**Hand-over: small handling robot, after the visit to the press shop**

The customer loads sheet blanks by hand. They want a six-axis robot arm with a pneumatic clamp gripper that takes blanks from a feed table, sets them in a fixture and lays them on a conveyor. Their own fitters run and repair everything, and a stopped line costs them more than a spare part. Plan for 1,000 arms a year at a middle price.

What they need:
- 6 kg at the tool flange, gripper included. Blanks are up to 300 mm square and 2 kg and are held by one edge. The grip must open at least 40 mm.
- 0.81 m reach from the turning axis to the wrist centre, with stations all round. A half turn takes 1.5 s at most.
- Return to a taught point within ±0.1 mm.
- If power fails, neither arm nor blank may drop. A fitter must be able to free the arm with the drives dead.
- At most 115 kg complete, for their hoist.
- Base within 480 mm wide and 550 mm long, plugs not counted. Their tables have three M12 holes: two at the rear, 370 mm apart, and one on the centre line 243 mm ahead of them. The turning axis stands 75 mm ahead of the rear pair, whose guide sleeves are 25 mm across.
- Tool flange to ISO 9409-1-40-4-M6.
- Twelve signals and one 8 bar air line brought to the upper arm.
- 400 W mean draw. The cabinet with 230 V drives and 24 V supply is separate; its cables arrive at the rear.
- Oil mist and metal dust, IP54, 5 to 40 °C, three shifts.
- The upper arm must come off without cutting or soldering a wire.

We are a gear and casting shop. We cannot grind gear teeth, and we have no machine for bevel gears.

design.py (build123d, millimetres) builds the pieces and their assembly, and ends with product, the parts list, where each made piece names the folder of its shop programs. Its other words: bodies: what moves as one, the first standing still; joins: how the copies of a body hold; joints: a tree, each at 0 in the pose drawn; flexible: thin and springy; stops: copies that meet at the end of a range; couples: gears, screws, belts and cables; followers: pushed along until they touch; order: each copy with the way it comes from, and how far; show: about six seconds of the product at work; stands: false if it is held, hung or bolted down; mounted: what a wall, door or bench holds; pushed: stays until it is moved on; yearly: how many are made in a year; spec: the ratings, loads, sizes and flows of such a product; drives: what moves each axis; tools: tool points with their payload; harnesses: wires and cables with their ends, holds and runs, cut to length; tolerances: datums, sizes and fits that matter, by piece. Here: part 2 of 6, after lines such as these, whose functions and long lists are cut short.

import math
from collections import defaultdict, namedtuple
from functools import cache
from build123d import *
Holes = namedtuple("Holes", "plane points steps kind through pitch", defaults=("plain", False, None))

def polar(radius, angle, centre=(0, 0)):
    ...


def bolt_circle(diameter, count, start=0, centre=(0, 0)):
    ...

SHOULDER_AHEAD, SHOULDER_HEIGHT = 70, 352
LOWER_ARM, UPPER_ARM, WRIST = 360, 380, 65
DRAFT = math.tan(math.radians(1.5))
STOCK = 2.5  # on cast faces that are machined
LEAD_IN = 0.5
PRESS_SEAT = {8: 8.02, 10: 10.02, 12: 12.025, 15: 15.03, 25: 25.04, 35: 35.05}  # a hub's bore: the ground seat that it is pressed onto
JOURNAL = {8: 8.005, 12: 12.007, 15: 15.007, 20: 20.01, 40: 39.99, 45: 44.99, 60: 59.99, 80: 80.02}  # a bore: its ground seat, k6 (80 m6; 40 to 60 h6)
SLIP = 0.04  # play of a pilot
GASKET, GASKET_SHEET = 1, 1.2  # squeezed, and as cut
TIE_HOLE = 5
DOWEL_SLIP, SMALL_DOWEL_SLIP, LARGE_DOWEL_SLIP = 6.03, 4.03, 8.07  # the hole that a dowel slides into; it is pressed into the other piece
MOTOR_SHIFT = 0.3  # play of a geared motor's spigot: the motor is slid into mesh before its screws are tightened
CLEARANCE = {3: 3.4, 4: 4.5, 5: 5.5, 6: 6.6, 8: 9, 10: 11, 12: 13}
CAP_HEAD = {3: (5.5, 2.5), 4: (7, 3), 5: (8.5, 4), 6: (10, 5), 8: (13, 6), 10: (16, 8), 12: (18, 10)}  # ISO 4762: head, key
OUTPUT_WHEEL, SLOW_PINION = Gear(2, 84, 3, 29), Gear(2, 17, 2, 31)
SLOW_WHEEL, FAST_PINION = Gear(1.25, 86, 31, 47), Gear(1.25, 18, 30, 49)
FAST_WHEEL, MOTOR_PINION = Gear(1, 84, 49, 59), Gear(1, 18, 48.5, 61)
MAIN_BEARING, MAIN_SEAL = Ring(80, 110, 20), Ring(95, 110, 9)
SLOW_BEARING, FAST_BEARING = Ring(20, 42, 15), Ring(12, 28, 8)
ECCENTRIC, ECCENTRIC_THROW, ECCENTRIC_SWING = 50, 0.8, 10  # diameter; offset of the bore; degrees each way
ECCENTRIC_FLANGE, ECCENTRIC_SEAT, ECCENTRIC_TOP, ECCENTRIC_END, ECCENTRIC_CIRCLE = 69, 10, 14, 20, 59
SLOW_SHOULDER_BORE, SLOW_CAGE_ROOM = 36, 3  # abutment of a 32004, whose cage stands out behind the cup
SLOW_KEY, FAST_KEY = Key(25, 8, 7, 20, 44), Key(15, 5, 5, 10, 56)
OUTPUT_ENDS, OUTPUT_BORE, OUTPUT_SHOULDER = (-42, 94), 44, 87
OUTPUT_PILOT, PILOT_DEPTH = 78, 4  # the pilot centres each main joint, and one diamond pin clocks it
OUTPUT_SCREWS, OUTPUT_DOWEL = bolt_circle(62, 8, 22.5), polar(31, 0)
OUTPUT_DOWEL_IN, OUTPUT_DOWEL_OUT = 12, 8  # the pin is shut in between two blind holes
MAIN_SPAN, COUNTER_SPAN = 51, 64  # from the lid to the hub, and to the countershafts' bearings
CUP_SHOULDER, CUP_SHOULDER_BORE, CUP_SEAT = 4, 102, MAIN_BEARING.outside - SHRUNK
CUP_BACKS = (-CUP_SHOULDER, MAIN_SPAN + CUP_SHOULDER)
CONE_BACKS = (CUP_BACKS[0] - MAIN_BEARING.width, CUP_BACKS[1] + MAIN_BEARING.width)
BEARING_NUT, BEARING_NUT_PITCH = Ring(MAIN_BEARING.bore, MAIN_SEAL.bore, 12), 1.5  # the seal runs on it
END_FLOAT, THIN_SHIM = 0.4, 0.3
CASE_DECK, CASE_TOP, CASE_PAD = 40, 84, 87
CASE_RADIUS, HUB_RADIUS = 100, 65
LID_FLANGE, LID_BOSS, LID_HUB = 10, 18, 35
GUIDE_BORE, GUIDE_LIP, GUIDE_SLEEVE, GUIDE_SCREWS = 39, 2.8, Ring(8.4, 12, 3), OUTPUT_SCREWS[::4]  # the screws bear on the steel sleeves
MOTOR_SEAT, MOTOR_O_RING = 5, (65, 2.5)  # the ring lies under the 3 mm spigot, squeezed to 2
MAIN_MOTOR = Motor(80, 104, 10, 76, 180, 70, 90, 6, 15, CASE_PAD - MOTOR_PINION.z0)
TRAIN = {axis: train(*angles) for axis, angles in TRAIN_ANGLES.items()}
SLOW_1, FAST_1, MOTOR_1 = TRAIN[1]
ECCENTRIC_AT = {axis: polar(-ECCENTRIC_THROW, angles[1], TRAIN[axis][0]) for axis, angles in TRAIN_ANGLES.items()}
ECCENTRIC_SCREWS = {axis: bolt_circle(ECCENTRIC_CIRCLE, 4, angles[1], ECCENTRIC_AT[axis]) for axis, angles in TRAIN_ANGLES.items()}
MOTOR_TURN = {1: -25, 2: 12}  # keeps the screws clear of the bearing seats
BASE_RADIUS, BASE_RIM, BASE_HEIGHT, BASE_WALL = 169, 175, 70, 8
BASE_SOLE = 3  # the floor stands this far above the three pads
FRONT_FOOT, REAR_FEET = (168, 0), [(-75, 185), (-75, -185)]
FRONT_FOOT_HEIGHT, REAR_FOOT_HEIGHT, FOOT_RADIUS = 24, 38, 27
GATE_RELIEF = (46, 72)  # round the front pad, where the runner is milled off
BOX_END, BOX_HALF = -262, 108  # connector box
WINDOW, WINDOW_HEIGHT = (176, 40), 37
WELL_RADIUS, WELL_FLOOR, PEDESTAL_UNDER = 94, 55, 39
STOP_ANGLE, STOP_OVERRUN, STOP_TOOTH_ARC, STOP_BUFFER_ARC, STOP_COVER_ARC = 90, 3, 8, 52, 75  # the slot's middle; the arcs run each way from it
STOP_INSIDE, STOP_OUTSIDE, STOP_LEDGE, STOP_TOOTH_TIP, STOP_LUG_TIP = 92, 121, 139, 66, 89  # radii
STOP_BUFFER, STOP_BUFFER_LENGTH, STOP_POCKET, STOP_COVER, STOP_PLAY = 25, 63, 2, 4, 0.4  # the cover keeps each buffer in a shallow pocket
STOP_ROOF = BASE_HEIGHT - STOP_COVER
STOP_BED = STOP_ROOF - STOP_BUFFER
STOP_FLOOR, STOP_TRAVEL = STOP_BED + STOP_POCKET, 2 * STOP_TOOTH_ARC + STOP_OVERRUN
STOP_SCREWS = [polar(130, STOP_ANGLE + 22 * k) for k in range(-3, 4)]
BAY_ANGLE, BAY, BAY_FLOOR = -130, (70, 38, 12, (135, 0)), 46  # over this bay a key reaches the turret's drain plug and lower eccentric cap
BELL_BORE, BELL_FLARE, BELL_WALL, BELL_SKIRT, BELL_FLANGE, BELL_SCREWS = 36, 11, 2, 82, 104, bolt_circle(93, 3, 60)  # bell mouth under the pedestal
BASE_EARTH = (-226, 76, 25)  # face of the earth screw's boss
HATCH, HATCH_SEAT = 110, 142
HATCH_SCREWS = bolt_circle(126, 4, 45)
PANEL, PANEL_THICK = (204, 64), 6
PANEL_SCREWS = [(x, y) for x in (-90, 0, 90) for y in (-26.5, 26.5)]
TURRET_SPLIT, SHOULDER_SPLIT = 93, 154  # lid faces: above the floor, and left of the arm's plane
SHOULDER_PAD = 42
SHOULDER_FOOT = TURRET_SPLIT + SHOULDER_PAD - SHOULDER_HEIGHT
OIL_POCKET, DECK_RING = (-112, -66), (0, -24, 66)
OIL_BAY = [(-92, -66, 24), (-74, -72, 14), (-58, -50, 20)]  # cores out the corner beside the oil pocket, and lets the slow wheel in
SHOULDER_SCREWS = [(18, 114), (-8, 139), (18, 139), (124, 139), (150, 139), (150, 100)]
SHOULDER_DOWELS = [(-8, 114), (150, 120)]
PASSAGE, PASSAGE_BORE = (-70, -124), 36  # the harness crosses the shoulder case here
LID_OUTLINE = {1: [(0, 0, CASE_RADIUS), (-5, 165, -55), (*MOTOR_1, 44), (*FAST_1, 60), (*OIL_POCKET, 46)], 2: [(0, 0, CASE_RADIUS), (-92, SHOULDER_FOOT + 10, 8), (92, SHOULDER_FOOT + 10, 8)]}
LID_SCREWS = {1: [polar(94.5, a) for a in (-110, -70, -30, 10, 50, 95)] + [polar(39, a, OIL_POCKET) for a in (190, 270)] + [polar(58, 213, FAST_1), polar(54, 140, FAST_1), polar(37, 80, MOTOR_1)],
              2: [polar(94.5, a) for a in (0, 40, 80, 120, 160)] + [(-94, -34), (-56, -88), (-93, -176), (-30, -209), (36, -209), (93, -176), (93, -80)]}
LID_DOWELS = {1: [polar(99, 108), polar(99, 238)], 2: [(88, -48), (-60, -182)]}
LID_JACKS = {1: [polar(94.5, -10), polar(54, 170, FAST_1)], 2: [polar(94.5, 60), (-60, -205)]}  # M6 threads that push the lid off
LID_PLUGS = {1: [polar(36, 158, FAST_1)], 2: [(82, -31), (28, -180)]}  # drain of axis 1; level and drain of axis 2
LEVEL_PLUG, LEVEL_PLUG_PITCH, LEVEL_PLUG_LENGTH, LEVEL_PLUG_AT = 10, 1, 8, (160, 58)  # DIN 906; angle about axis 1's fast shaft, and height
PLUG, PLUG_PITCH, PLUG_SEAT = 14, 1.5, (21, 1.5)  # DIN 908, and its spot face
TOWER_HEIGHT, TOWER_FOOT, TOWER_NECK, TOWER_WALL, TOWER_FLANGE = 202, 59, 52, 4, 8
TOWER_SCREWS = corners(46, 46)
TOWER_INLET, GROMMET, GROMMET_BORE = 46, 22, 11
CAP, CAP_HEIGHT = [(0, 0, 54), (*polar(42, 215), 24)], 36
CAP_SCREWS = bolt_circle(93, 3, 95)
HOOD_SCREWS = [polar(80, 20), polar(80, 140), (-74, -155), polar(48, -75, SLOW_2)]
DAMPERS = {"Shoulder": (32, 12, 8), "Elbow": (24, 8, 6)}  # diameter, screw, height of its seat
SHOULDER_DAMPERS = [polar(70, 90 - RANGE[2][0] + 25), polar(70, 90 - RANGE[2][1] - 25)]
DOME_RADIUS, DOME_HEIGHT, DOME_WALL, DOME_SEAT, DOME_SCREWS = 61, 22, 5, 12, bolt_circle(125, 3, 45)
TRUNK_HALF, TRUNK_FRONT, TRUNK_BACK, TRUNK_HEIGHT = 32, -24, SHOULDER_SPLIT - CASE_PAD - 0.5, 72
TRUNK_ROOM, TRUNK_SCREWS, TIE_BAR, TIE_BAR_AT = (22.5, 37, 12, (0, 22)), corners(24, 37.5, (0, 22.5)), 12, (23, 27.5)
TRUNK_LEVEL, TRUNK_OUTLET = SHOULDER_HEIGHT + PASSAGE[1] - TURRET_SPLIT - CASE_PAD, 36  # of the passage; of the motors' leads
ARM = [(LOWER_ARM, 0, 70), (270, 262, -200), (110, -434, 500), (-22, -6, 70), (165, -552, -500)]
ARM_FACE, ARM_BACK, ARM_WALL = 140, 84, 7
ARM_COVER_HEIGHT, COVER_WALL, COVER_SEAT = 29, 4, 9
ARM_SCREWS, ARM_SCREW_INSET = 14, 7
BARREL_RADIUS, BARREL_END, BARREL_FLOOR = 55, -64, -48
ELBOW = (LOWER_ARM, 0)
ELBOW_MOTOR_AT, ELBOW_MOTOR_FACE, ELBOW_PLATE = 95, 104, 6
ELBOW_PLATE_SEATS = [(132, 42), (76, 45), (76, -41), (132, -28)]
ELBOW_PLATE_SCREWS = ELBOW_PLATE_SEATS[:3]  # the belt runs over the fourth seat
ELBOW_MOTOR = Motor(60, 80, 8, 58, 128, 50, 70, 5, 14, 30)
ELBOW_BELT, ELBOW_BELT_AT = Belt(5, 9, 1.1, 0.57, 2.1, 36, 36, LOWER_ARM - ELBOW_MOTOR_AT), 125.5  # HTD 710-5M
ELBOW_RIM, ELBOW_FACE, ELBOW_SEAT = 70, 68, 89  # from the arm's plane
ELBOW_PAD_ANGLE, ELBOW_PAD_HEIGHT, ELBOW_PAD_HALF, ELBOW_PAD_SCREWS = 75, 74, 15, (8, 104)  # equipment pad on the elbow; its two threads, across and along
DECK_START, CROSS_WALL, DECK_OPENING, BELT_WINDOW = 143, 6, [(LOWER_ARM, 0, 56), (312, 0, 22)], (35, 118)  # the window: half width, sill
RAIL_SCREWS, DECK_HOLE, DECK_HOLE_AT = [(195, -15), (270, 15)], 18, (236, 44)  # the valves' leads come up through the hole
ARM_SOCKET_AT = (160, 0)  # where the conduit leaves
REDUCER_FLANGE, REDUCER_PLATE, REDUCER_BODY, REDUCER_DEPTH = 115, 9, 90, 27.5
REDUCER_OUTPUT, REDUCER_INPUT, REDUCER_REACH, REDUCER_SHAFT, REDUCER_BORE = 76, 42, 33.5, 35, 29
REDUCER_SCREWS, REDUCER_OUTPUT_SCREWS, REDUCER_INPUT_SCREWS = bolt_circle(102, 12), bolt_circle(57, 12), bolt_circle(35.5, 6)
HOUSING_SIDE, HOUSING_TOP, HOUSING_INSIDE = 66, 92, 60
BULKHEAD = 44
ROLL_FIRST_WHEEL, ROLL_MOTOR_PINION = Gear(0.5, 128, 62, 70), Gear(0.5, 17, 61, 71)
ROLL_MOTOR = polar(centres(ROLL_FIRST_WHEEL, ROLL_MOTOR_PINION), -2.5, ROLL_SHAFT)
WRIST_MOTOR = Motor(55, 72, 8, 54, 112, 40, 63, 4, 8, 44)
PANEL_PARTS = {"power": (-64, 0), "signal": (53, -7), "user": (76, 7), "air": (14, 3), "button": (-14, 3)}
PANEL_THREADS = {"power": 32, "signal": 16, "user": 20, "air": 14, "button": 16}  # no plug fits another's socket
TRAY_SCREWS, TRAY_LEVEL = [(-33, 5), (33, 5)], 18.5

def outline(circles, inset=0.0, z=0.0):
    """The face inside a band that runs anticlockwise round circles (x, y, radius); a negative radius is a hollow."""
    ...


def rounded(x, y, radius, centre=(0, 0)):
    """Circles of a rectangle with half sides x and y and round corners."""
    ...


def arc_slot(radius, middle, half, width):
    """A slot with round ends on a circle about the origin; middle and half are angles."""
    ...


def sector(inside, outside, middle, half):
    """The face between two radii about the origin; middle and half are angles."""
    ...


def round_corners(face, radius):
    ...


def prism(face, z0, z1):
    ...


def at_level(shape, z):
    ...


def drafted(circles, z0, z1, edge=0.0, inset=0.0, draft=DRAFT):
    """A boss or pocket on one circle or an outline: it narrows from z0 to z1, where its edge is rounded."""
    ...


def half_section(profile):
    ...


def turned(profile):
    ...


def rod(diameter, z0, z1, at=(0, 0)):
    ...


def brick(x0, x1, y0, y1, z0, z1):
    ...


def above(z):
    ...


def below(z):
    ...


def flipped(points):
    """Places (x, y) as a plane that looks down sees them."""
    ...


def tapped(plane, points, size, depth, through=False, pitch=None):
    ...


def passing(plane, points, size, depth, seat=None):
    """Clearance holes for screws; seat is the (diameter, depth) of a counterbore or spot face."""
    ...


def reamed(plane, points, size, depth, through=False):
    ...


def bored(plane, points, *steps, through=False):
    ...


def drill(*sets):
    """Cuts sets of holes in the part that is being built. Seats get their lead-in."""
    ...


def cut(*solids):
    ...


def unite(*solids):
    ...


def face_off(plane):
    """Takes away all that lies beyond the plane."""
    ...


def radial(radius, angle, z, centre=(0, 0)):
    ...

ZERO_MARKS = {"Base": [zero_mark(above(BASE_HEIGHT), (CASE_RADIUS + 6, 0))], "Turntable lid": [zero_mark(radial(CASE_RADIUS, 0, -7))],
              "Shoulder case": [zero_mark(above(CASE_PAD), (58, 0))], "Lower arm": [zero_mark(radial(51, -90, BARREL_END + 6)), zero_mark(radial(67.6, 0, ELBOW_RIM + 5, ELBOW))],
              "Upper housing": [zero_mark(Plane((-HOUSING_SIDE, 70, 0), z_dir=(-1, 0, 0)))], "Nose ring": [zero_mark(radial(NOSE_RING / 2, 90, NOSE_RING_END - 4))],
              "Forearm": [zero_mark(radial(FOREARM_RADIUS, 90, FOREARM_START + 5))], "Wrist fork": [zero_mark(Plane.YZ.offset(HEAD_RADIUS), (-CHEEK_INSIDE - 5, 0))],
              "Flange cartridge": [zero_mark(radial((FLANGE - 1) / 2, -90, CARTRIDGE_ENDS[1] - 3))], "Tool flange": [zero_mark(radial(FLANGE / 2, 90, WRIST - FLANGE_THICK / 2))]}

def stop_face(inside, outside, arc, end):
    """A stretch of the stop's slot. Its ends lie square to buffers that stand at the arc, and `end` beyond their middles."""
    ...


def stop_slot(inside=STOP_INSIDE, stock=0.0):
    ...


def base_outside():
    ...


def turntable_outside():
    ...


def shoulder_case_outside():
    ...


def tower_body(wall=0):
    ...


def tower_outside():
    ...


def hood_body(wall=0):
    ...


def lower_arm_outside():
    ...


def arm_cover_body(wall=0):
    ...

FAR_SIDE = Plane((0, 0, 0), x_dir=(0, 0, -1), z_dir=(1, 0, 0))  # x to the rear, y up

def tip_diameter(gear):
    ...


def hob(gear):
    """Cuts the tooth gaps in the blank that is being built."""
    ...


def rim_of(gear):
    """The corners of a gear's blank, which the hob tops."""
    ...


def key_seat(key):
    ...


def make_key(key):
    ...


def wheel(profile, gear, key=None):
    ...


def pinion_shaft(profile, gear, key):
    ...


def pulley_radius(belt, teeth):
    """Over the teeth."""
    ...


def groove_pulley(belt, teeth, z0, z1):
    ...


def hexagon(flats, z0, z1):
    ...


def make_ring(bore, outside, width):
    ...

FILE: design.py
def make_oil_plug():
    with BuildPart() as part:
        revolve(half_section([(0, -10), (PLUG, -10, 1), (PLUG, 0), (19, 0), (19, 3, 0.5), (0, 3)]))
        cut(hexagon(6, -4, 3))
    return part.part


def make_damper(diameter, screw, seat):
    """Polyurethane on a steel sleeve."""
    pocket, height = CAP_HEAD[screw][0] + 0.5, seat + screw
    with BuildPart() as part:
        revolve(half_section([(CLEARANCE[screw], 0), (diameter, 0), (diameter, height, 2), (pocket, height), (pocket, seat), (CLEARANCE[screw], seat)]))
    return part.part


def rotor_steps(motor, gap):
    """Shaft, magnets, brake disc and resolver; with a gap, the room that they turn in."""
    rows = [(motor.shaft, -3, 0.16), (0.56 * motor.body, 0.16, 0.6), (motor.shaft, 0.6, 0.7), (0.7 * motor.body, 0.7, 0.73), (motor.shaft, 0.73, 0.85), (0.36 * motor.body, 0.85, 0.92)]
    points = []
    for d, start, end in rows:
        play = -gap if d == motor.shaft else gap
        points += [(d + (gap / 8 if d == motor.shaft else 2 * gap), z) for z in (start if start < 0 else round(start * motor.length) - play, round(end * motor.length) + play)]
    return points


def make_rotor(motor, pinion=None, key=None):
    """Its shaft points to -z, and ends in a pinion or has a keyway."""
    with BuildPart() as part:
        if pinion:
            teeth = pinion._replace(z0=-motor.reach, z1=pinion.z1 - pinion.z0 - motor.reach)
            revolve(half_section([(0, -motor.reach), *rim_of(teeth), (motor.shaft, teeth.z1), *rotor_steps(motor, 0)[1:], (0, rotor_steps(motor, 0)[-1][1])]))
            hob(teeth)
        else:
            revolve(half_section([(0, -motor.reach), (motor.shaft, -motor.reach, 0.5), *rotor_steps(motor, 0)[1:], (0, rotor_steps(motor, 0)[-1][1])]))
            cut(key_seat(key) * make_key(key._replace(width=key.width - 0.02)))  # P9
    return part.part


def make_stator(motor, socket, plug, threaded=False):
    """Housing, winding, bearings, brake and resolver. socket: the plane of its mouth; plug: width, thickness and depth, or diameter and depth."""
    with BuildPart() as part:
        add(brick(-motor.flange / 2, motor.flange / 2, -motor.flange / 2, motor.flange / 2, 0, motor.plate) & rod(motor.corner, 0, motor.plate))
        seams = [p for z in (round(0.64 * motor.length), round(0.82 * motor.length)) for p in ((motor.body, z - 0.6), (motor.body - 1.2, z), (motor.body, z + 0.6))]
        revolve(half_section([(0, -3), (motor.spigot - SLIP, -3, 0.5), (motor.spigot - SLIP, 1), (motor.body, 1), *seams, (motor.body, motor.length, 2), (0, motor.length)]))
        if len(plug) == 3:
            add(socket * brick(-plug[0] / 2 - 2, plug[0] / 2 + 2, -plug[1] / 2 - 2, plug[1] / 2 + 2, -plug[2] - 5, 0))
            cut(socket * brick(-plug[0] / 2, plug[0] / 2, -plug[1] / 2, plug[1] / 2, -plug[2], 0))
        else:
            unite(socket * rod(plug[0] + 3, -30, 0), socket * brick(-20, 0, -11, 11, -29, -12))
            cut(socket.offset(-plug[1]) * make_ring(plug[0] - 6, plug[0], plug[1]))
        cut(turned([(0, -3), *rotor_steps(motor, 0.5), (0, rotor_steps(motor, 0.5)[-1][1])]))
        cut(*[rod(motor.screw if threaded else CLEARANCE[motor.screw], 0, motor.plate, p) for p in bolt_circle(motor.circle, 4, 45)])
    return part.part


MICRO_FIT, WIDE_MICRO_FIT, MINI_FIT, M23_PLUG = (22.3, 7.3, 6.2), (25.3, 7.3, 6.2), (31, 10, 9.2), (28.4, 12.2)  # sockets of 14, 16, 14 and 14 ways
ROLL_MOTOR_SIZES = WRIST_MOTOR._replace(reach=ROLL_MOTOR_PINION.z1 - BULKHEAD)
SOCKETS = {1: Plane((*polar(16, 90 - MOTOR_TURN[1]), MAIN_MOTOR.length + 4), x_dir=(*polar(1, -MOTOR_TURN[1]), 0), z_dir=(0, 0, 1)),
           2: Plane((*polar(56, 120 - MOTOR_TURN[2]), MAIN_MOTOR.length - 36), x_dir=(*polar(1, 120 - MOTOR_TURN[2]), 0), z_dir=(0, 0, -1)),
           3: Plane((-ELBOW_MOTOR.body / 2 - 4, 0, 28), x_dir=(0, 0, 1), z_dir=(-1, 0, 0)),
           4: Plane((-10, 0, WRIST_MOTOR.length + 2), x_dir=(0, 1, 0), z_dir=(0, 0, 1)),
           5: Plane((0, -WRIST_MOTOR.body / 2 - 4, 16), x_dir=(1, 0, 0), z_dir=(0, -1, 0))}


def make_reducer_housing():
    """Its flange seats on z = 0; the output looks toward -z."""
    out = ELBOW_FACE - ELBOW_SEAT
    with BuildPart() as part:
        revolve(half_section([(REDUCER_SHAFT + 0.1, -2), (REDUCER_OUTPUT + 0.1, -2), (REDUCER_OUTPUT + 0.1, out + 3), (REDUCER_BODY, out + 3, 0.8), (REDUCER_BODY, -REDUCER_PLATE), (REDUCER_FLANGE, -REDUCER_PLATE),
                              (REDUCER_FLANGE, 0), (REDUCER_BODY - SLIP, 0), (REDUCER_BODY - SLIP, REDUCER_DEPTH, 0.8), (REDUCER_SHAFT + 0.1, REDUCER_DEPTH)]))
        drill(passing(above(0), REDUCER_SCREWS, 4, REDUCER_PLATE))
    return part.part


REDUCER_OUTPUT_HOLES = tapped(below(ELBOW_FACE - ELBOW_SEAT), REDUCER_OUTPUT_SCREWS, 4, 10)
REDUCER_INPUT_HOLES = tapped(above(REDUCER_REACH), REDUCER_INPUT_SCREWS, 3, 5, True)


def make_reducer_output():
    with BuildPart() as part:
        revolve(half_section([(REDUCER_SHAFT + 1, ELBOW_FACE - ELBOW_SEAT), (REDUCER_OUTPUT - SLIP, ELBOW_FACE - ELBOW_SEAT, 0.5), (REDUCER_OUTPUT - SLIP, -2.1), (REDUCER_SHAFT + 1, -2.1)]))
        drill(REDUCER_OUTPUT_HOLES)
    return part.part


def make_reducer_input():
    start = ELBOW_FACE - ELBOW_SEAT + 1
    with BuildPart() as part:
        revolve(half_section([(REDUCER_BORE, start), (REDUCER_SHAFT, start), (REDUCER_SHAFT, REDUCER_DEPTH + 0.2), (REDUCER_INPUT - SLIP, REDUCER_DEPTH + 0.2), (REDUCER_INPUT - SLIP, REDUCER_REACH, 0.5), (REDUCER_BORE, REDUCER_REACH)]))
        drill(REDUCER_INPUT_HOLES)
    return part.part


# ================================================================ base
REAR = Plane((BOX_END, 0, WINDOW_HEIGHT), x_dir=(0, -1, 0), z_dir=(-1, 0, 0))
EARTH_FACE = Plane(BASE_EARTH, x_dir=REAR.x_dir, z_dir=REAR.z_dir)
OUTPUT_SEAT = TURRET_SPLIT + OUTPUT_ENDS[0]
BASE_HOLES = [bored(above(WELL_FLOOR), [(0, 0)], (OUTPUT_PILOT, PILOT_DEPTH)),
              passing(above(OUTPUT_SEAT), OUTPUT_SCREWS, 8, OUTPUT_SEAT - PEDESTAL_UNDER + STOCK),
              passing(above(FRONT_FOOT_HEIGHT + 2), [FRONT_FOOT], 12, FRONT_FOOT_HEIGHT + 2, (28, 2)),
              passing(above(REAR_FOOT_HEIGHT + 2), REAR_FEET, 12, REAR_FOOT_HEIGHT + 2, (28, 2)),
              bored(below(0), REAR_FEET, (25, 10)),  # seats of the guide sleeves
              Holes(below(BASE_SOLE), [(0, 0)], [(HATCH_SEAT, 2)]),
              Holes(below(PEDESTAL_UNDER - STOCK), [(0, 0)], [(82, STOCK)]),
              tapped(below(BASE_SOLE + 2), HATCH_SCREWS, 4, BASE_WALL - 2, True),
              tapped(REAR, PANEL_SCREWS, 5, 10.5),
              tapped(EARTH_FACE, [(0, 0)], 4, 9),
              tapped(below(PEDESTAL_UNDER - STOCK), flipped(BELL_SCREWS), 4, 8),
              tapped(above(STOP_ROOF), STOP_SCREWS, 5, 10),
              Holes(above(OUTPUT_SEAT), [OUTPUT_DOWEL], [(LARGE_DOWEL_SLIP, OUTPUT_DOWEL_OUT + 0.5)], "reamed")]
STOP_RECESS = round_corners(sector(STOP_INSIDE - 10, STOP_LEDGE, STOP_ANGLE, STOP_COVER_ARC), 10)
STOP_BUFFERS = [Rot(0, 0, STOP_ANGLE + side * STOP_BUFFER_ARC) * Pos(STOP_INSIDE + (STOP_PLAY + STOP_BUFFER) / 2, 0) for side in (-1, 1)]
STOP_POCKETS = [place * outline(rounded(10, STOP_BUFFER_LENGTH / 2 - STOP_PLAY, 5)) for place in STOP_BUFFERS]


@cache
def base_room():
    floor, roof = BASE_SOLE + BASE_WALL, BASE_HEIGHT - BASE_WALL
    with BuildPart() as room:
        add(drafted([(0, 0, BASE_RADIUS - BASE_WALL)], floor, roof, 16))
        fillet(at_level(room.part, floor), 12)
        niche = rounded(58, 41, 20, (FRONT_FOOT[0] + 22, 0))
        cut(drafted(niche, roof + 1, floor - 1), drafted(niche, floor - 1, floor + 10, inset=-11, draft=1))  # the front foot's niche, and a cove at its wall
        add(drafted(rounded(66, BOX_HALF - BASE_WALL, 8, (BOX_END + 82, 0)), floor, roof - 1, 4))
        cut(drafted([(0, 0, WELL_RADIUS + BASE_WALL)], roof + 1, WELL_FLOOR - BASE_WALL, 8), drafted([(0, 0, 80)], roof + 1, PEDESTAL_UNDER - STOCK, 8))
        for outside, under in ((STOP_LEDGE - 3, STOP_BED - 6.5), (STOP_LEDGE + 6, STOP_ROOF - 7)):  # the stop's trough, and the ledge of its cover
            cut(prism(round_corners(sector(68, outside, STOP_ANGLE, STOP_COVER_ARC + 3), 8), under, roof + 1))
        cut(Rot(0, 0, BAY_ANGLE) * drafted(rounded(*BAY), roof + 1, BAY_FLOOR - BASE_WALL, 10, -BASE_WALL))
        cut(drafted(rounded(10, 19, 3, (BASE_EARTH[0] + 10, BASE_EARTH[1] + 10)), floor - 1, BASE_EARTH[2] + 8, 3, draft=0))
        for angle in (45, 112, -112, -45):
            cut(drafted([(*polar(72, angle), 6), (*polar(165, angle), 6)], roof + 1, PEDESTAL_UNDER - 2, 3))  # a rib; the harness's spiral lies under it
        add(drafted([(0, 0, HATCH / 2)], BASE_SOLE, floor + 1))
        add(drafted([(0, 0, OUTPUT_BORE / 2 + 1)], floor, WELL_FLOOR))
        add(REAR * drafted(rounded(WINDOW[0] / 2, WINDOW[1] / 2, 8), STOCK + 2, -20, draft=0))
    return room.part


@cache
def base_casting():
    with BuildPart() as part:
        add(base_outside())
        cut(base_room())
    return part.part


def make_base():
    with BuildPart() as part:
        add(base_casting())
        face_off(below(0))
        face_off(REAR)
        cut(Pos(*FRONT_FOOT) * make_ring(*GATE_RELIEF, BASE_SOLE))
        cut(prism(stop_slot(), STOP_FLOOR, BASE_HEIGHT), prism(STOP_RECESS, STOP_ROOF, BASE_HEIGHT), *[prism(pocket, STOP_BED, STOP_FLOOR) for pocket in STOP_POCKETS])
        drill(*BASE_HOLES, *ZERO_MARKS["Base"])
    return part.part


def plate(face, thickness, *holes):
    with BuildPart() as part:
        extrude(face, amount=thickness, dir=(0, 0, 1))
        drill(*holes)
    return part.part


def disc(diameter):
    return Face(Wire.make_circle(diameter / 2))


SLIDER_HEIGHT, SLIDER_STEP = STOP_ROOF - STOP_FLOOR - STOP_PLAY, WELL_FLOOR + 1.5 - STOP_FLOOR
SLIDER_FOOT = stop_face(STOP_INSIDE + STOP_PLAY / 2, STOP_OUTSIDE - STOP_PLAY / 2, STOP_BUFFER_ARC - STOP_TRAVEL, -STOP_BUFFER_LENGTH / 2)


def slider_head():
    """The foot, and the tooth that reaches over the well's floor into the lug's path."""
    with BuildSketch() as head:
        add([SLIDER_FOOT, sector(STOP_TOOTH_TIP, STOP_INSIDE + 5, STOP_ANGLE, STOP_TOOTH_ARC)])
        fillet(head.vertices().sort_by_distance(polar(STOP_INSIDE, STOP_ANGLE))[:2], 6.5)
    return head.face()


def make_stop_slider():
    with BuildPart() as part:
        unite(prism(SLIDER_FOOT, 0, SLIDER_STEP), prism(slider_head(), SLIDER_STEP, SLIDER_HEIGHT))
    return part.part


def make_stop_cover():  # holds down the slider and the buffers
    face = round_corners(sector(WELL_RADIUS + 1, STOP_LEDGE - 0.5, STOP_ANGLE, STOP_COVER_ARC - 0.3), 10)
    return plate(face, STOP_COVER, passing(above(STOP_COVER), STOP_SCREWS, 5, STOP_COVER))


BELL_SEAT, BELL_TOP, BELL_THROAT = PEDESTAL_UNDER - STOCK, OUTPUT_SEAT - 1, PEDESTAL_UNDER - 0.5
BELL_LIP = BELL_THROAT - BELL_FLARE


def make_bell_mouth():  # leads the harness into axis 1, clear of the iron and the screws' heads
    def skin(wall):
        bore, skirt, low, high = BELL_BORE / 2 + wall, BELL_SKIRT / 2 - wall, BELL_LIP + wall, BELL_SEAT - BELL_WALL + wall
        return [(bore - 0.4, BELL_TOP), (bore, low), (skirt, low), (skirt + 0.3, high), (BELL_FLANGE / 2, high)]

    with BuildPart() as part:
        with BuildSketch(Plane.XZ) as section:
            Polygon(*skin(0), *skin(BELL_WALL)[::-1], align=None)
            for wall in (0, BELL_WALL):
                for corner, radius in zip(skin(wall)[1:], (BELL_FLARE - wall, 3.5 - wall, 1 + wall)):
                    fillet(section.vertices().sort_by_distance(corner)[0], radius)
        revolve()
        drill(passing(above(BELL_SEAT), BELL_SCREWS, 4, BELL_WALL))
    return part.part


def make_floor_cover():
    return plate(disc(HATCH_SEAT - 2), 1.5, passing(above(1.5), HATCH_SCREWS, 4, 1.5))


PANEL_OUTLINE = rounded(PANEL[0] / 2, PANEL[1] / 2, 5)
PANEL_HOLES = [passing(above(PANEL_THICK), PANEL_SCREWS, 5, PANEL_THICK), tapped(above(PANEL_THICK), TRAY_SCREWS, 4, PANEL_THICK, True),
               *[tapped(above(PANEL_THICK), [PANEL_PARTS[name]], size, PANEL_THICK, True, 1.5) for name, size in PANEL_THREADS.items()]]


def make_connector_plate():
    return plate(outline(PANEL_OUTLINE), PANEL_THICK, *PANEL_HOLES)


def make_plate_gasket():
    return plate(outline(PANEL_OUTLINE) - outline(rounded(WINDOW[0] / 2, WINDOW[1] / 2, 8)), GASKET_SHEET, passing(above(GASKET_SHEET), PANEL_SCREWS, 5, GASKET_SHEET))


# ================================================================ turret
HUB_CORE = MAIN_BEARING.outside - 2 * STOCK


def hub_core(inside, step, outside):
    """The cored bore of a hub: through the cup's shoulder, then through its seat."""
    return [(0, inside), (CUP_SHOULDER_BORE - 2 * STOCK, inside), (CUP_SHOULDER_BORE - 2 * STOCK, step), (HUB_CORE, step), (HUB_CORE, outside), (0, outside)]


def gear_room(axis):
    """The oil space of a gear case, open to its lid and through the hub"""
    slow, fast, motor = TRAIN[axis]
    counter = [(*slow, 60), (*motor, 22), (*fast, 48)][::1 if axis == 1 else -1]
    with BuildPart() as room:
        add(drafted(counter, -STOCK, COUNTER_SPAN, 3))
        cut(drafted([(0, 0, HUB_RADIUS)], COUNTER_SPAN + 1, MAIN_SPAN))
        if axis == 2:
            cut(drafted([(*SHOULDER_DAMPERS[1], 12)], COUNTER_SPAN + 1, MAIN_SPAN + 2))  # keeps the damper's screw out of the oil
        add(drafted([(0, 0, tip_diameter(OUTPUT_WHEEL) / 2 + 3)], -STOCK, OUTPUT_WHEEL.z1 + 3, 3))
        add(drafted([(0, 0, HUB_RADIUS - 8)], 0, MAIN_SPAN))
        revolve(half_section(hub_core(0, CUP_BACKS[1] + STOCK, CASE_PAD + STOCK)))
        if axis == 1:
            add(drafted([(*OIL_POCKET, 32), (*polar(25, 78, OIL_POCKET), 34)], -STOCK, COUNTER_SPAN - 1, 6))
            add(drafted(OIL_BAY, -STOCK, OUTPUT_WHEEL.z1 - 1, 3))
        else:
            add(drafted([(*LID_PLUGS[2][0], 8)], -STOCK, OUTPUT_WHEEL.z1 - 5, 3))  # behind the level plug
    return room.part


def eccentric_seat(plane, centre, screws, depth):
    """The recess in which an eccentric cap lies flush, the lead-in for its O-ring, and its threads."""
    return [Holes(plane.offset(depth), centre, [(ECCENTRIC_FLANGE + 1, depth)]), Holes(plane, centre, [(ECCENTRIC, 4)], "mouth"), tapped(plane, screws, 4, ECCENTRIC_SEAT, True)]


def case_holes(axis):
    _, fast, motor = TRAIN[axis]
    return [Holes(below(MAIN_SPAN), [(0, 0)], [(CUP_SHOULDER_BORE, CUP_SHOULDER)], through=True),
            bored(below(COUNTER_SPAN), flipped([ECCENTRIC_AT[axis]]), (ECCENTRIC, ECCENTRIC_SEAT), through=True),
            *eccentric_seat(above(COUNTER_SPAN + ECCENTRIC_SEAT), [ECCENTRIC_AT[axis]], ECCENTRIC_SCREWS[axis], CASE_PAD - COUNTER_SPAN - ECCENTRIC_SEAT),
            bored(below(COUNTER_SPAN), flipped([fast]), (FAST_BEARING.outside, FAST_BEARING.width + END_FLOAT), (22, FAST_BEARING.width + 1.5)),
            tapped(below(0), flipped(LID_SCREWS[axis]), 6, 12),
            reamed(below(0), flipped(LID_DOWELS[axis]), 6, 9),
            bored(above(CASE_PAD), [(0, 0)], (CUP_SEAT, CASE_PAD - CUP_BACKS[1])),
            bored(above(CASE_PAD), [motor], (MAIN_MOTOR.spigot + MOTOR_SHIFT, MOTOR_SEAT)),
            Holes(above(CASE_PAD - MOTOR_SEAT), [motor], [(24, CASE_PAD - MOTOR_SEAT - COUNTER_SPAN)], through=True),
            tapped(above(CASE_PAD), bolt_circle(MAIN_MOTOR.circle, 4, 45 + MOTOR_TURN[axis], motor), MAIN_MOTOR.screw, 12)]


def moved(points, by):
    return [(x + by[0], y + by[1]) for x, y in points]


SHOULDER_SEAT = rounded(102, 46, 8, (SHOULDER_AHEAD, SHOULDER_SPLIT - 41))
TURNTABLE_HOLES = case_holes(1) + [tapped(above(CASE_PAD), moved(TOWER_SCREWS, MOTOR_1), 5, 10), tapped(above(CASE_PAD), DOME_SCREWS, 4, 9.5),
                                   tapped(above(CASE_PAD), [OIL_POCKET], PLUG, CASE_PAD - COUNTER_SPAN + 1, True, PLUG_PITCH),
                                   passing(below(0), flipped(SHOULDER_SCREWS), 10, SHOULDER_PAD + STOCK),
                                   reamed(above(SHOULDER_PAD), SHOULDER_DOWELS, 6, 9)]
LEVEL_HOLE = tapped(radial(58.6, *LEVEL_PLUG_AT, FAST_1), [(0, 0)], LEVEL_PLUG, 13, True, LEVEL_PLUG_PITCH)


@cache
def turntable_casting():
    with BuildPart() as part:
        add(turntable_outside())
        cut(gear_room(1))
    return part.part


def make_turntable():  # parted from the shoulder case so that the mill reaches both
    with BuildPart() as part:
        add(turntable_casting())
        face_off(below(0))
        face_off(above(CASE_PAD))
        cut(drafted(SHOULDER_SEAT, SHOULDER_PAD, CASE_PAD, draft=0))
        drill(*TURNTABLE_HOLES, LEVEL_HOLE)
    return part.part


SHOULDER_SOLE = Plane((-SHOULDER_AHEAD, SHOULDER_FOOT, SHOULDER_SPLIT), x_dir=(1, 0, 0), z_dir=(0, -1, 0))
SHOULDER_CASE_HOLES = case_holes(2) + [tapped(above(CASE_PAD), SHOULDER_DAMPERS, DAMPERS["Shoulder"][1], 20),
                                       bored(below(0), flipped([PASSAGE]), (PASSAGE_BORE, CASE_DECK + 1)),
                                       bored(above(CASE_PAD), [PASSAGE], (PASSAGE_BORE, CASE_PAD - CASE_DECK), through=True),
                                       tapped(SHOULDER_SOLE, flipped(SHOULDER_SCREWS), 10, 21),
                                       reamed(SHOULDER_SOLE, flipped(SHOULDER_DOWELS), DOWEL_SLIP, 9)]


@cache
def shoulder_case_casting():
    with BuildPart() as part:
        add(shoulder_case_outside())
        cut(gear_room(2))
    return part.part


def make_shoulder_case():
    with BuildPart() as part:
        add(shoulder_case_casting())
        face_off(below(0))
        face_off(above(CASE_PAD))
        face_off(SHOULDER_SOLE)
        drill(*SHOULDER_CASE_HOLES, *ZERO_MARKS["Shoulder case"])
    return part.part


def lid_holes(axis):
    """The fast shaft's outer ring slides in its seat; the jacking screws draw the lid off with its cone."""
    _, fast, _ = TRAIN[axis]
    holes = [Holes(above(0), [(0, 0)], [(CUP_SHOULDER_BORE, CUP_SHOULDER)], through=True),
             bored(above(0), [ECCENTRIC_AT[axis]], (ECCENTRIC, ECCENTRIC_SEAT), through=True),
             *eccentric_seat(below(-ECCENTRIC_SEAT), flipped([ECCENTRIC_AT[axis]]), flipped(ECCENTRIC_SCREWS[axis]), LID_BOSS - ECCENTRIC_SEAT),
             tapped(above(0), LID_JACKS[axis], 6, LID_BOSS + STOCK, True),
             bored(above(0), [fast], (FAST_BEARING.outside, FAST_BEARING.width), (22, FAST_BEARING.width + 1)),
             reamed(above(0), LID_DOWELS[axis], DOWEL_SLIP, 9),
             bored(below(-LID_HUB), [(0, 0)], (CUP_SEAT, LID_HUB - CUP_SHOULDER)),
             tapped(above(0), LID_PLUGS[axis], PLUG, LID_BOSS + STOCK, True, PLUG_PITCH),
             passing(above(0), LID_SCREWS[axis], 6, LID_BOSS + STOCK),
             Holes(below(-LID_BOSS), flipped(LID_SCREWS[axis]), [(20, LID_BOSS - LID_FLANGE)])]
    if axis == 2:
        holes += [Holes(above(0), [PASSAGE], [(PASSAGE_BORE, LID_BOSS + STOCK)], through=True),
                  tapped(below(-LID_BOSS), flipped(HOOD_SCREWS), 5, 10)]
    else:
        holes.append(Holes(below(-LID_BOSS), flipped(LID_PLUGS[1]), [PLUG_SEAT]))
    return holes


LID_CORE = hub_core(STOCK, CUP_BACKS[0] - STOCK, -LID_HUB - STOCK)
STOP_LUG = [(*polar(radius, STOP_ANGLE + 180 + side * (STOP_TOOTH_ARC - math.degrees(2.5 / radius))), 3) for radius, side in ((58, -1), (STOP_LUG_TIP - 3, -1), (STOP_LUG_TIP - 3, 1), (58, 1))]


def lid_outside(axis):
    with BuildPart() as body:
        add(drafted(LID_OUTLINE[axis], STOCK, -LID_BOSS - STOCK * (axis == 2), 5))
        add(drafted([(0, 0, HUB_RADIUS - 2 * (axis == 1))], -LID_FLANGE, -LID_HUB - STOCK))
        if axis == 1:
            add(drafted(STOP_LUG, -LID_FLANGE, -LID_HUB - STOCK))
    return body.part


def lid_casting(axis):
    with BuildPart() as part:
        add(lid_outside(axis))
        revolve(half_section(LID_CORE), mode=Mode.SUBTRACT)
    return part.part


def gear_case_lid(axis):
    with BuildPart() as part:
        add(lid_casting(axis))
        face_off(above(0))
        face_off(below(-LID_HUB))
        if axis == 2:  # the cable cover's seat
            cut(Pos(0, 0, -LID_HUB) * make_ring(2 * HUB_RADIUS - 4, 600, LID_HUB - LID_BOSS))
        drill(*lid_holes(axis), *ZERO_MARKS["Turntable lid"] * (axis == 1))
    return part.part


def make_turntable_lid():
    return gear_case_lid(1)


def make_shoulder_lid():
    return gear_case_lid(2)


OUTPUT_JOURNAL = JOURNAL[MAIN_BEARING.bore]

OUTPUT_THREADS = [(CONE_BACKS[0] - BEARING_NUT.width - 1, CONE_BACKS[0] - 1.5), (CONE_BACKS[1] + BEARING_NUT.width + 1, CONE_BACKS[1] + 1.5)]
OUTPUT_RELIEFS = [(77.7, OUTPUT_THREADS[0][1], CONE_BACKS[0] + 1), (77.7, CONE_BACKS[1] - 1, OUTPUT_THREADS[1][1])]  # diameter, from, to


def output_end(end, thread, journal, shoulder):
    """Pilot, thread and journal."""
    return [(OUTPUT_BORE, end, 1), (OUTPUT_PILOT - SLIP, end, LEAD_IN), (OUTPUT_PILOT - SLIP, thread[0]), (BEARING_NUT.bore, thread[0] - math.copysign(1, end)), (BEARING_NUT.bore, thread[1]),
            (OUTPUT_JOURNAL, journal), (OUTPUT_JOURNAL, shoulder), (OUTPUT_SHOULDER, shoulder)]


# The lid's cone is clamped against its shoulder. The case's cone stands 1 off its own, and its nut sets the preload.
OUTPUT_PROFILE = [*output_end(OUTPUT_ENDS[0], OUTPUT_THREADS[0], OUTPUT_RELIEFS[0][2], CUP_BACKS[0]), (OUTPUT_SHOULDER, OUTPUT_WHEEL.z0), *rim_of(OUTPUT_WHEEL), (OUTPUT_SHOULDER, OUTPUT_WHEEL.z1),
                  *output_end(OUTPUT_ENDS[1], OUTPUT_THREADS[1], OUTPUT_RELIEFS[1][1], CUP_BACKS[1] - 1)[::-1]]
OUTPUT_FACES = below(OUTPUT_ENDS[0]), above(OUTPUT_ENDS[1])
OUTPUT_HOLES = [holes for plane in OUTPUT_FACES for holes in (tapped(plane, OUTPUT_SCREWS, 8, 20), reamed(plane, [OUTPUT_DOWEL], 8, OUTPUT_DOWEL_IN))]


def make_output_wheel():
    with BuildPart() as part:
        revolve(half_section(OUTPUT_PROFILE))
        cut(*[Pos(0, 0, z0) * make_ring(d, OUTPUT_SHOULDER, z1 - z0) for d, z0, z1 in OUTPUT_RELIEFS])
        drill(*OUTPUT_HOLES)
        hob(OUTPUT_WHEEL)
    return part.part


def bearing_nut_profile(bore):
    return [(bore, 0), (BEARING_NUT.outside, 0, LEAD_IN), (BEARING_NUT.outside, BEARING_NUT.width, 1), (bore, BEARING_NUT.width)]


BEARING_NUT_HOLES = [Holes(above(BEARING_NUT.width), bolt_circle(87, 4), [(4, 5)])]  # for a pin spanner


def make_bearing_nut():  # the thread lock also seals its thread
    return revolved(bearing_nut_profile(BEARING_NUT.bore), *BEARING_NUT_HOLES)


def countershaft_profile(bearing, pinion, key):
    start, end, seat, journal = -bearing.width, COUNTER_SPAN + bearing.width, PRESS_SEAT[key.shaft], JOURNAL[bearing.bore]
    return [(0, start), (journal, start, LEAD_IN), (journal, 0), (key.shaft, 0), (key.shaft, pinion.z0), *rim_of(pinion), (seat, pinion.z1), (seat, COUNTER_SPAN, LEAD_IN),
            (journal, COUNTER_SPAN), (journal, end, LEAD_IN), (0, end)]


def wheel_profile(gear, bore, hub, end):
    return [(bore, gear.z0, LEAD_IN), *rim_of(gear), (hub, gear.z1), (hub, end, LEAD_IN), (bore, end, LEAD_IN)]


SLOW_SHAFT_PROFILE = countershaft_profile(SLOW_BEARING, SLOW_PINION, SLOW_KEY)
FAST_SHAFT_PROFILE = countershaft_profile(FAST_BEARING, FAST_PINION, FAST_KEY)
SLOW_WHEEL_PROFILE = wheel_profile(SLOW_WHEEL, SLOW_KEY.shaft, 40, 56)
FAST_WHEEL_PROFILE = wheel_profile(FAST_WHEEL, FAST_KEY.shaft, 28, 62)


def make_slow_shaft():
    return pinion_shaft(SLOW_SHAFT_PROFILE, SLOW_PINION, SLOW_KEY)


def make_fast_shaft():
    return pinion_shaft(FAST_SHAFT_PROFILE, FAST_PINION, FAST_KEY)


def make_slow_wheel():
    return wheel(SLOW_WHEEL_PROFILE, SLOW_WHEEL, SLOW_KEY)


def make_fast_wheel():
    return wheel(FAST_WHEEL_PROFILE, FAST_WHEEL, FAST_KEY)


def revolved(profile, *holes):
    with BuildPart() as part:
        revolve(half_section(profile))
        drill(*holes)
    return part.part


ECCENTRIC_BODY, ECCENTRIC_GROOVE, ECCENTRIC_O_RING = ECCENTRIC - 0.02, (47.6, 2, 4), (47, 1.5)  # groove: diameter, from, to
ECCENTRIC_PROFILE = [(0, 0), (ECCENTRIC_BODY, 0, LEAD_IN), (ECCENTRIC_BODY, ECCENTRIC_SEAT), (ECCENTRIC_FLANGE, ECCENTRIC_SEAT, 0.3), (ECCENTRIC_FLANGE, ECCENTRIC_TOP, LEAD_IN),
                     (ECCENTRIC, ECCENTRIC_TOP), (ECCENTRIC, ECCENTRIC_END, LEAD_IN), (0, ECCENTRIC_END)]
ECCENTRIC_HOLES = [bored(below(0), [(ECCENTRIC_THROW, 0)], (SLOW_BEARING.outside, SLOW_BEARING.width + THIN_SHIM), (SLOW_SHOULDER_BORE, SLOW_BEARING.width + SLOW_CAGE_ROOM)),
                   Holes(above(ECCENTRIC_TOP), bolt_circle(ECCENTRIC_CIRCLE + 2, 2, 45), [(4, ECCENTRIC_TOP - ECCENTRIC_SEAT)], through=True)]  # for a pin spanner
ECCENTRIC_SLOT = arc_slot(ECCENTRIC_CIRCLE / 2, 0, ECCENTRIC_SWING, CLEARANCE[4])


def make_eccentric_cap():
    with BuildPart() as part:
        revolve(half_section(ECCENTRIC_PROFILE))
        cut(Pos(0, 0, ECCENTRIC_GROOVE[1]) * make_ring(ECCENTRIC_GROOVE[0], ECCENTRIC + 2, ECCENTRIC_GROOVE[2] - ECCENTRIC_GROOVE[1]))
        cut(*[Solid.extrude(Rot(0, 0, angle) * ECCENTRIC_SLOT, (0, 0, ECCENTRIC_TOP)) for angle in range(0, 360, 90)])
        drill(*ECCENTRIC_HOLES)
    return part.part


GUIDE_END, GUIDE_TAPER = OUTPUT_ENDS[0] - OUTPUT_ENDS[1] + 1, 3
CABLE_GUIDE_PROFILE = [(GUIDE_BORE - GUIDE_TAPER, GUIDE_END, 1), (OUTPUT_BORE - 0.3 - GUIDE_TAPER, GUIDE_END, LEAD_IN), (OUTPUT_BORE - 0.3, 0, LEAD_IN),
                       (OUTPUT_PILOT + 1, 0), (OUTPUT_PILOT + 1, GUIDE_LIP, 1), (GUIDE_BORE, GUIDE_LIP, 2)]
CABLE_GUIDE_HOLES = [Holes(above(GUIDE_LIP), GUIDE_SCREWS, [(GUIDE_SLEEVE.outside + 0.5, GUIDE_LIP)], through=True)]


def make_cable_guide():  # lines the whole bore of an output wheel
    return revolved(CABLE_GUIDE_PROFILE, *CABLE_GUIDE_HOLES)


TOWER_SIDE = Plane.XZ.offset(TOWER_FOOT + 1.5)
TOWER_HOLES = [passing(below(0), TOWER_SCREWS, 5, TOWER_FLANGE), tapped(above(TOWER_HEIGHT), CAP_SCREWS, 4, 8),
               Holes(TOWER_SIDE, [(0, TOWER_INLET)], [(GROMMET, 10)], through=True)]


@cache
def tower_casting():
    with BuildPart() as part:
        add(tower_outside())
        cut(tower_body(TOWER_WALL))
    return part.part


def make_motor_tower():
    with BuildPart() as part:
        add(tower_casting())
        face_off(below(0))
        face_off(above(TOWER_HEIGHT))
        face_off(TOWER_SIDE)
        drill(*TOWER_HOLES)
    return part.part


CAP_SEAT = 24
CAP_HOLES = [passing(above(CAP_HEIGHT), CAP_SCREWS, 4, CAP_HEIGHT, (8, CAP_HEIGHT - CAP_SEAT))]


@cache
def tower_cap_casting():
    with BuildPart() as part:
        add(drafted(CAP, -STOCK, 18, 2))
        add(drafted(CAP, 14, CAP_HEIGHT, 5, 1.5))
        with BuildPart(mode=Mode.SUBTRACT):
            add(drafted([(0, 0, TOWER_NECK - 4)], -STOCK, CAP_HEIGHT - COVER_WALL, 3))
            cut(*[drafted([(*p, 7)], CAP_HEIGHT, -STOCK - 1) for p in CAP_SCREWS])
    return part.part


def machined_cover(casting, holes, face=below(0)):
    with BuildPart() as part:
        add(casting)
        face_off(face)
        drill(*holes)
    return part.part


def make_tower_cap():
    return machined_cover(tower_cap_casting(), CAP_HOLES)


TRUNK_REAR = Plane((0, TRUNK_BACK, TRUNK_LEVEL), x_dir=(1, 0, 0), z_dir=(0, 1, 0))
TRUNK_SIDES = [Plane((side * (TRUNK_HALF - 1), TRUNK_OUTLET, TRUNK_LEVEL), x_dir=(0, 1, 0), z_dir=(side, 0, 0)) for side in (-1, 1)]
CABLE_BOX_HOLES = [passing(below(0), flipped(DOME_SCREWS), 4, DOME_HEIGHT), Holes(above(DOME_HEIGHT), DOME_SCREWS, [(8, DOME_HEIGHT - DOME_SEAT)]), tapped(above(TRUNK_HEIGHT), TRUNK_SCREWS, 4, 8),
                   bored(TRUNK_REAR, [(0, 0)], (PASSAGE_BORE, 12), through=True)]
TIE_SEAT = Plane((0, *TIE_BAR_AT), x_dir=(1, 0, 0), z_dir=(0, *polar(1, 125))).offset(TIE_BAR / 2)
TRUNK_HOLES = [*[Holes(side, [(0, 0)], [(GROMMET, 9)], through=True) for side in TRUNK_SIDES], Holes(TIE_SEAT, [(-11, 0), (11, 0)], [(TIE_HOLE, TIE_BAR)], through=True)]


@cache
def cable_box_outside():
    back = TRUNK_BACK + STOCK + 1
    with BuildPart() as body:
        add(drafted([(0, 0, DOME_RADIUS)], -STOCK, DOME_HEIGHT, 5))
        add(drafted(rounded(TRUNK_HALF, (back - TRUNK_FRONT) / 2, 8, (0, (back + TRUNK_FRONT) / 2)), -STOCK, TRUNK_HEIGHT + STOCK))
        unite(*[drafted([(*p, 7)], -STOCK, DOME_HEIGHT, 1.5) for p in DOME_SCREWS])
    return body.part


@cache
def cable_box_room():
    with BuildPart() as room:
        add(drafted([(0, 0, DOME_RADIUS - DOME_WALL)], -STOCK, DOME_HEIGHT - DOME_WALL, 3))
        cut(*[drafted([(*p, 8)], DOME_HEIGHT, -STOCK - 1) for p in DOME_SCREWS])
        add(drafted(rounded(*TRUNK_ROOM), TRUNK_HEIGHT + STOCK, 8, 3, draft=-DRAFT))
        cut(Plane.YZ * rod(TIE_BAR, -TRUNK_HALF, TRUNK_HALF, TIE_BAR_AT))  # the harness is tied to this bar
    return room.part


@cache
def cable_box_casting():
    with BuildPart() as part:
        add(cable_box_outside())
        cut(cable_box_room())
    return part.part


def make_cable_box():
    with BuildPart() as part:
        add(cable_box_casting())
        for plane in (below(0), above(TRUNK_HEIGHT), TRUNK_REAR):
            face_off(plane)
        drill(*CABLE_BOX_HOLES, *TRUNK_HOLES)
    return part.part


BOX_LID_THICK = 3


def make_cable_box_lid():
    return plate(outline([(*p, 6) for p in TRUNK_SCREWS]), BOX_LID_THICK, passing(above(BOX_LID_THICK), TRUNK_SCREWS, 4, BOX_LID_THICK))


HOOD_HOLES = [passing(below(0), HOOD_SCREWS, 5, TOWER_FLANGE)]


@cache
def hood_casting():
    with BuildPart() as part:
        add(hood_body())
        unite(*[drafted([(*p, 9)], -STOCK, TOWER_FLANGE, 1.5) for p in flipped(HOOD_SCREWS)])
        cut(hood_body(COVER_WALL))
    return part.part


def make_cable_cover():
    return machined_cover(hood_casting(), HOOD_HOLES)


# ================================================================ lower arm
@cache
def arm_screws():
    """Evenly spaced along the cover's edge."""
    line = outline(ARM, ARM_SCREW_INSET).outer_wire()
    return [tuple(round(v, 1) for v in tuple(line.position_at((k + 0.35) / ARM_SCREWS))[:2]) for k in range(ARM_SCREWS)]


ELBOW_WALL = 12
LOWER_ARM_HOLES = [tapped(above(ARM_FACE), arm_screws(), 5, 12), tapped(above(ARM_FACE), RAIL_SCREWS, 5, ARM_WALL, True),
                   Holes(above(ELBOW_MOTOR_FACE + STOCK), ELBOW_PLATE_SEATS, [(21, STOCK)]),
                   tapped(above(ELBOW_MOTOR_FACE), ELBOW_PLATE_SCREWS, 5, 11.5),
                   Holes(above(BARREL_FLOOR + STOCK), OUTPUT_SCREWS, [(20, STOCK)]),
                   bored(below(BARREL_END), [(0, 0)], (OUTPUT_PILOT, PILOT_DEPTH)),
                   passing(below(BARREL_END + PILOT_DEPTH), OUTPUT_SCREWS, 8, BARREL_FLOOR - BARREL_END),
                   Holes(below(BARREL_END + PILOT_DEPTH), [OUTPUT_DOWEL], [(LARGE_DOWEL_SLIP, OUTPUT_DOWEL_OUT + 0.5)], "reamed"),
                   Holes(below(ELBOW_RIM), [ELBOW], [(REDUCER_FLANGE + 2, ELBOW_SEAT - ELBOW_RIM)]),
                   bored(below(ELBOW_SEAT), [ELBOW], (REDUCER_BODY, ELBOW_WALL + 1), through=True),
                   tapped(below(ELBOW_SEAT), moved(REDUCER_SCREWS, ELBOW), 4, ELBOW_WALL, True),
                   tapped(Plane((*polar(ELBOW_PAD_HEIGHT - 0.9, ELBOW_PAD_ANGLE, ELBOW), ELBOW_PAD_SCREWS[1]), x_dir=(0, 0, 1), z_dir=(*polar(1, ELBOW_PAD_ANGLE), 0)), [(0, side * ELBOW_PAD_SCREWS[0]) for side in (-1, 1)], 5, 7),
                   Holes(below(ARM_BACK - 1 - STOCK), flipped([ARM_SOCKET_AT]), [(32, STOCK)]),
                   tapped(below(ARM_BACK - 1), flipped([ARM_SOCKET_AT]), PANEL_THREADS["user"], ARM_WALL + 1, True, 1.5)]


@cache
def lower_arm_room():
    floor, top = ARM_BACK + ARM_WALL, ARM_FACE + STOCK
    with BuildPart() as room:
        add(drafted(ARM, top, floor, 7, ARM_WALL))
        add(drafted([(0, 0, BARREL_RADIUS - ARM_WALL)], floor + 8, BARREL_FLOOR + STOCK, 3))
        add(drafted([(0, 0, 41), (ELBOW_MOTOR_AT, 0, 37)], floor + 8, -29, 4))
        cut(drafted([(*ELBOW, 66)], ARM_BACK, ELBOW_SEAT + ELBOW_WALL))
        cut(*[drafted([(*p, 7)], ARM_BACK, top + 1) for p in arm_screws()])
        with BuildPart(mode=Mode.SUBTRACT):
            add(brick(DECK_START, DECK_START + CROSS_WALL, -80, 80, ARM_BACK, top + 1))
            cut(Plane.YZ * drafted(rounded(BELT_WINDOW[0], 15, 3, (0, BELT_WINDOW[1] + 15)), DECK_START, DECK_START + CROSS_WALL, draft=0))
            add(brick(DECK_START, LOWER_ARM - 15, -80, 80, ARM_FACE - ARM_WALL, top + 1))
            cut(drafted(DECK_OPENING, top + 1, floor), drafted([(*DECK_HOLE_AT, DECK_HOLE / 2)], top + 1, floor))
        cut(*[drafted([(x, y, 5.5), (x, y + math.copysign(20, y), 5.5)], ARM_BACK, ELBOW_MOTOR_FACE + STOCK) for x, y in ELBOW_PLATE_SEATS])
        add(drafted([(0, 0, OUTPUT_BORE / 2 - 2)], 0, BARREL_END - STOCK))
        add(drafted([(*ELBOW, REDUCER_BODY / 2 - STOCK)], ELBOW_SEAT + ELBOW_WALL + 1, ARM_BACK))
        add(drafted([(*ELBOW, REDUCER_FLANGE / 2 - 1)], ELBOW_RIM - STOCK, ELBOW_SEAT - STOCK))
    return room.part


@cache
def lower_arm_casting():
    with BuildPart() as part:
        add(lower_arm_outside())
        cut(lower_arm_room())
    return part.part


def make_lower_arm():
    with BuildPart() as part:
        add(lower_arm_casting())
        face_off(above(ARM_FACE))
        face_off(below(BARREL_END))
        cut(rod(140, ELBOW_RIM - STOCK, ELBOW_RIM, ELBOW))
        drill(*LOWER_ARM_HOLES, *ZERO_MARKS["Lower arm"])
    return part.part


ARM_COVER_HOLES = [passing(below(0), flipped(arm_screws()), 5, COVER_SEAT + 1), Holes(above(COVER_SEAT + 1), arm_screws(), [(10, 1)])]


@cache
def arm_cover_casting():
    with BuildPart() as part:
        add(arm_cover_body())
        with BuildPart(mode=Mode.SUBTRACT):
            add(arm_cover_body(COVER_WALL))
            cut(*[drafted([(*p, 10)], ARM_COVER_HEIGHT, -STOCK - 1) for p in arm_screws()])
        edge = outline(ARM, -4).outer_wire()
        for p in arm_screws():  # a notch for each screw's head
            mouth = edge.closest_points(Vector(p))[0]
            cut(drafted([(*p, 6.5), (mouth.X, mouth.Y, 7.5)], ARM_COVER_HEIGHT, COVER_SEAT + 1))
    return part.part


def make_arm_cover():
    return machined_cover(arm_cover_casting(), ARM_COVER_HOLES)


def gasket(circles, width, screws, size):
    with BuildSketch() as band:
        add(outline(circles, 0.3))
        add(outline(circles, width), mode=Mode.SUBTRACT)
        with Locations(*screws):
            Circle(6)
    return plate(band.sketch, GASKET_SHEET, passing(above(GASKET_SHEET), screws, size, GASKET_SHEET))


def make_arm_gasket():
    return gasket(ARM, ARM_WALL, arm_screws(), 5)


ELBOW_PLATE_HOLES = [Holes(above(ELBOW_PLATE), [(ELBOW_MOTOR_AT, 0)], [(ELBOW_MOTOR.spigot + 0.4, ELBOW_PLATE)], through=True),
                     tapped(above(ELBOW_PLATE), bolt_circle(ELBOW_MOTOR.circle, 4, 45, (ELBOW_MOTOR_AT, 0)), ELBOW_MOTOR.screw, ELBOW_PLATE, True)]


def make_elbow_motor_plate():  # its slots set the belt's tension
    with BuildSketch() as flat:
        add(outline([(*p, 8) for p in ELBOW_PLATE_SEATS[:2] + [(70, 25), (70, -25)] + ELBOW_PLATE_SEATS[2:]]))
        with Locations(*ELBOW_PLATE_SCREWS):
            SlotCenterToCenter(2.5, CLEARANCE[5], mode=Mode.SUBTRACT)
    return plate(flat.sketch, ELBOW_PLATE, *ELBOW_PLATE_HOLES)


ELBOW_PULLEY_SEAT, ELBOW_PULLEY_HALF, ELBOW_PULLEY_WEB = ELBOW_SEAT + REDUCER_REACH - ELBOW_BELT_AT, 5.5, 4
ELBOW_PULLEY_PROFILE = [(REDUCER_BORE, ELBOW_PULLEY_SEAT), (REDUCER_INPUT, ELBOW_PULLEY_SEAT), (REDUCER_INPUT, -ELBOW_PULLEY_HALF, LEAD_IN),
                        *[(2 * pulley_radius(ELBOW_BELT, ELBOW_BELT.large), z) for z in (-ELBOW_PULLEY_HALF, ELBOW_PULLEY_HALF)],
                        (44, ELBOW_PULLEY_HALF), (44, ELBOW_PULLEY_SEAT + ELBOW_PULLEY_WEB), (REDUCER_BORE, ELBOW_PULLEY_SEAT + ELBOW_PULLEY_WEB)]
ELBOW_PULLEY_HOLES = [passing(above(ELBOW_PULLEY_SEAT + ELBOW_PULLEY_WEB), REDUCER_INPUT_SCREWS, 3, ELBOW_PULLEY_WEB)]


def make_elbow_pulley():
    with BuildPart() as part:
        revolve(half_section(ELBOW_PULLEY_PROFILE))
        drill(*ELBOW_PULLEY_HOLES)
        groove_pulley(ELBOW_BELT, ELBOW_BELT.large, -ELBOW_PULLEY_HALF, ELBOW_PULLEY_HALF)
    return part.part


LINER_COLLAR, LINER_RIM, LINER_FACE, LINER_SCREWS = 32, 49, HOUSING_INSIDE - 2, bolt_circle(41, 2, 45)
LINER_PROFILE = [(24, LINER_FACE, 2), (LINER_RIM, LINER_FACE), (LINER_RIM, HOUSING_INSIDE), (LINER_COLLAR - SLIP, HOUSING_INSIDE), (LINER_COLLAR - SLIP, ELBOW_FACE - 0.5, LEAD_IN),
                 (REDUCER_BORE - 2, ELBOW_FACE - 0.5), (REDUCER_BORE - 2, 133), (24, 133, 0.7)]
LINER_HOLES = [passing(below(LINER_FACE), flipped(LINER_SCREWS), 4, HOUSING_INSIDE - LINER_FACE)]


def make_elbow_liner():  # keeps the harness off the reducer's input shaft
    return revolved(LINER_PROFILE, *LINER_HOLES)


# ================================================================ upper arm
ELBOW_INSIDE = FAR_SIDE.offset(-HOUSING_INSIDE)
ROLL_MOTOR_SCREWS = bolt_circle(WRIST_MOTOR.circle, 4, 45, ROLL_MOTOR)
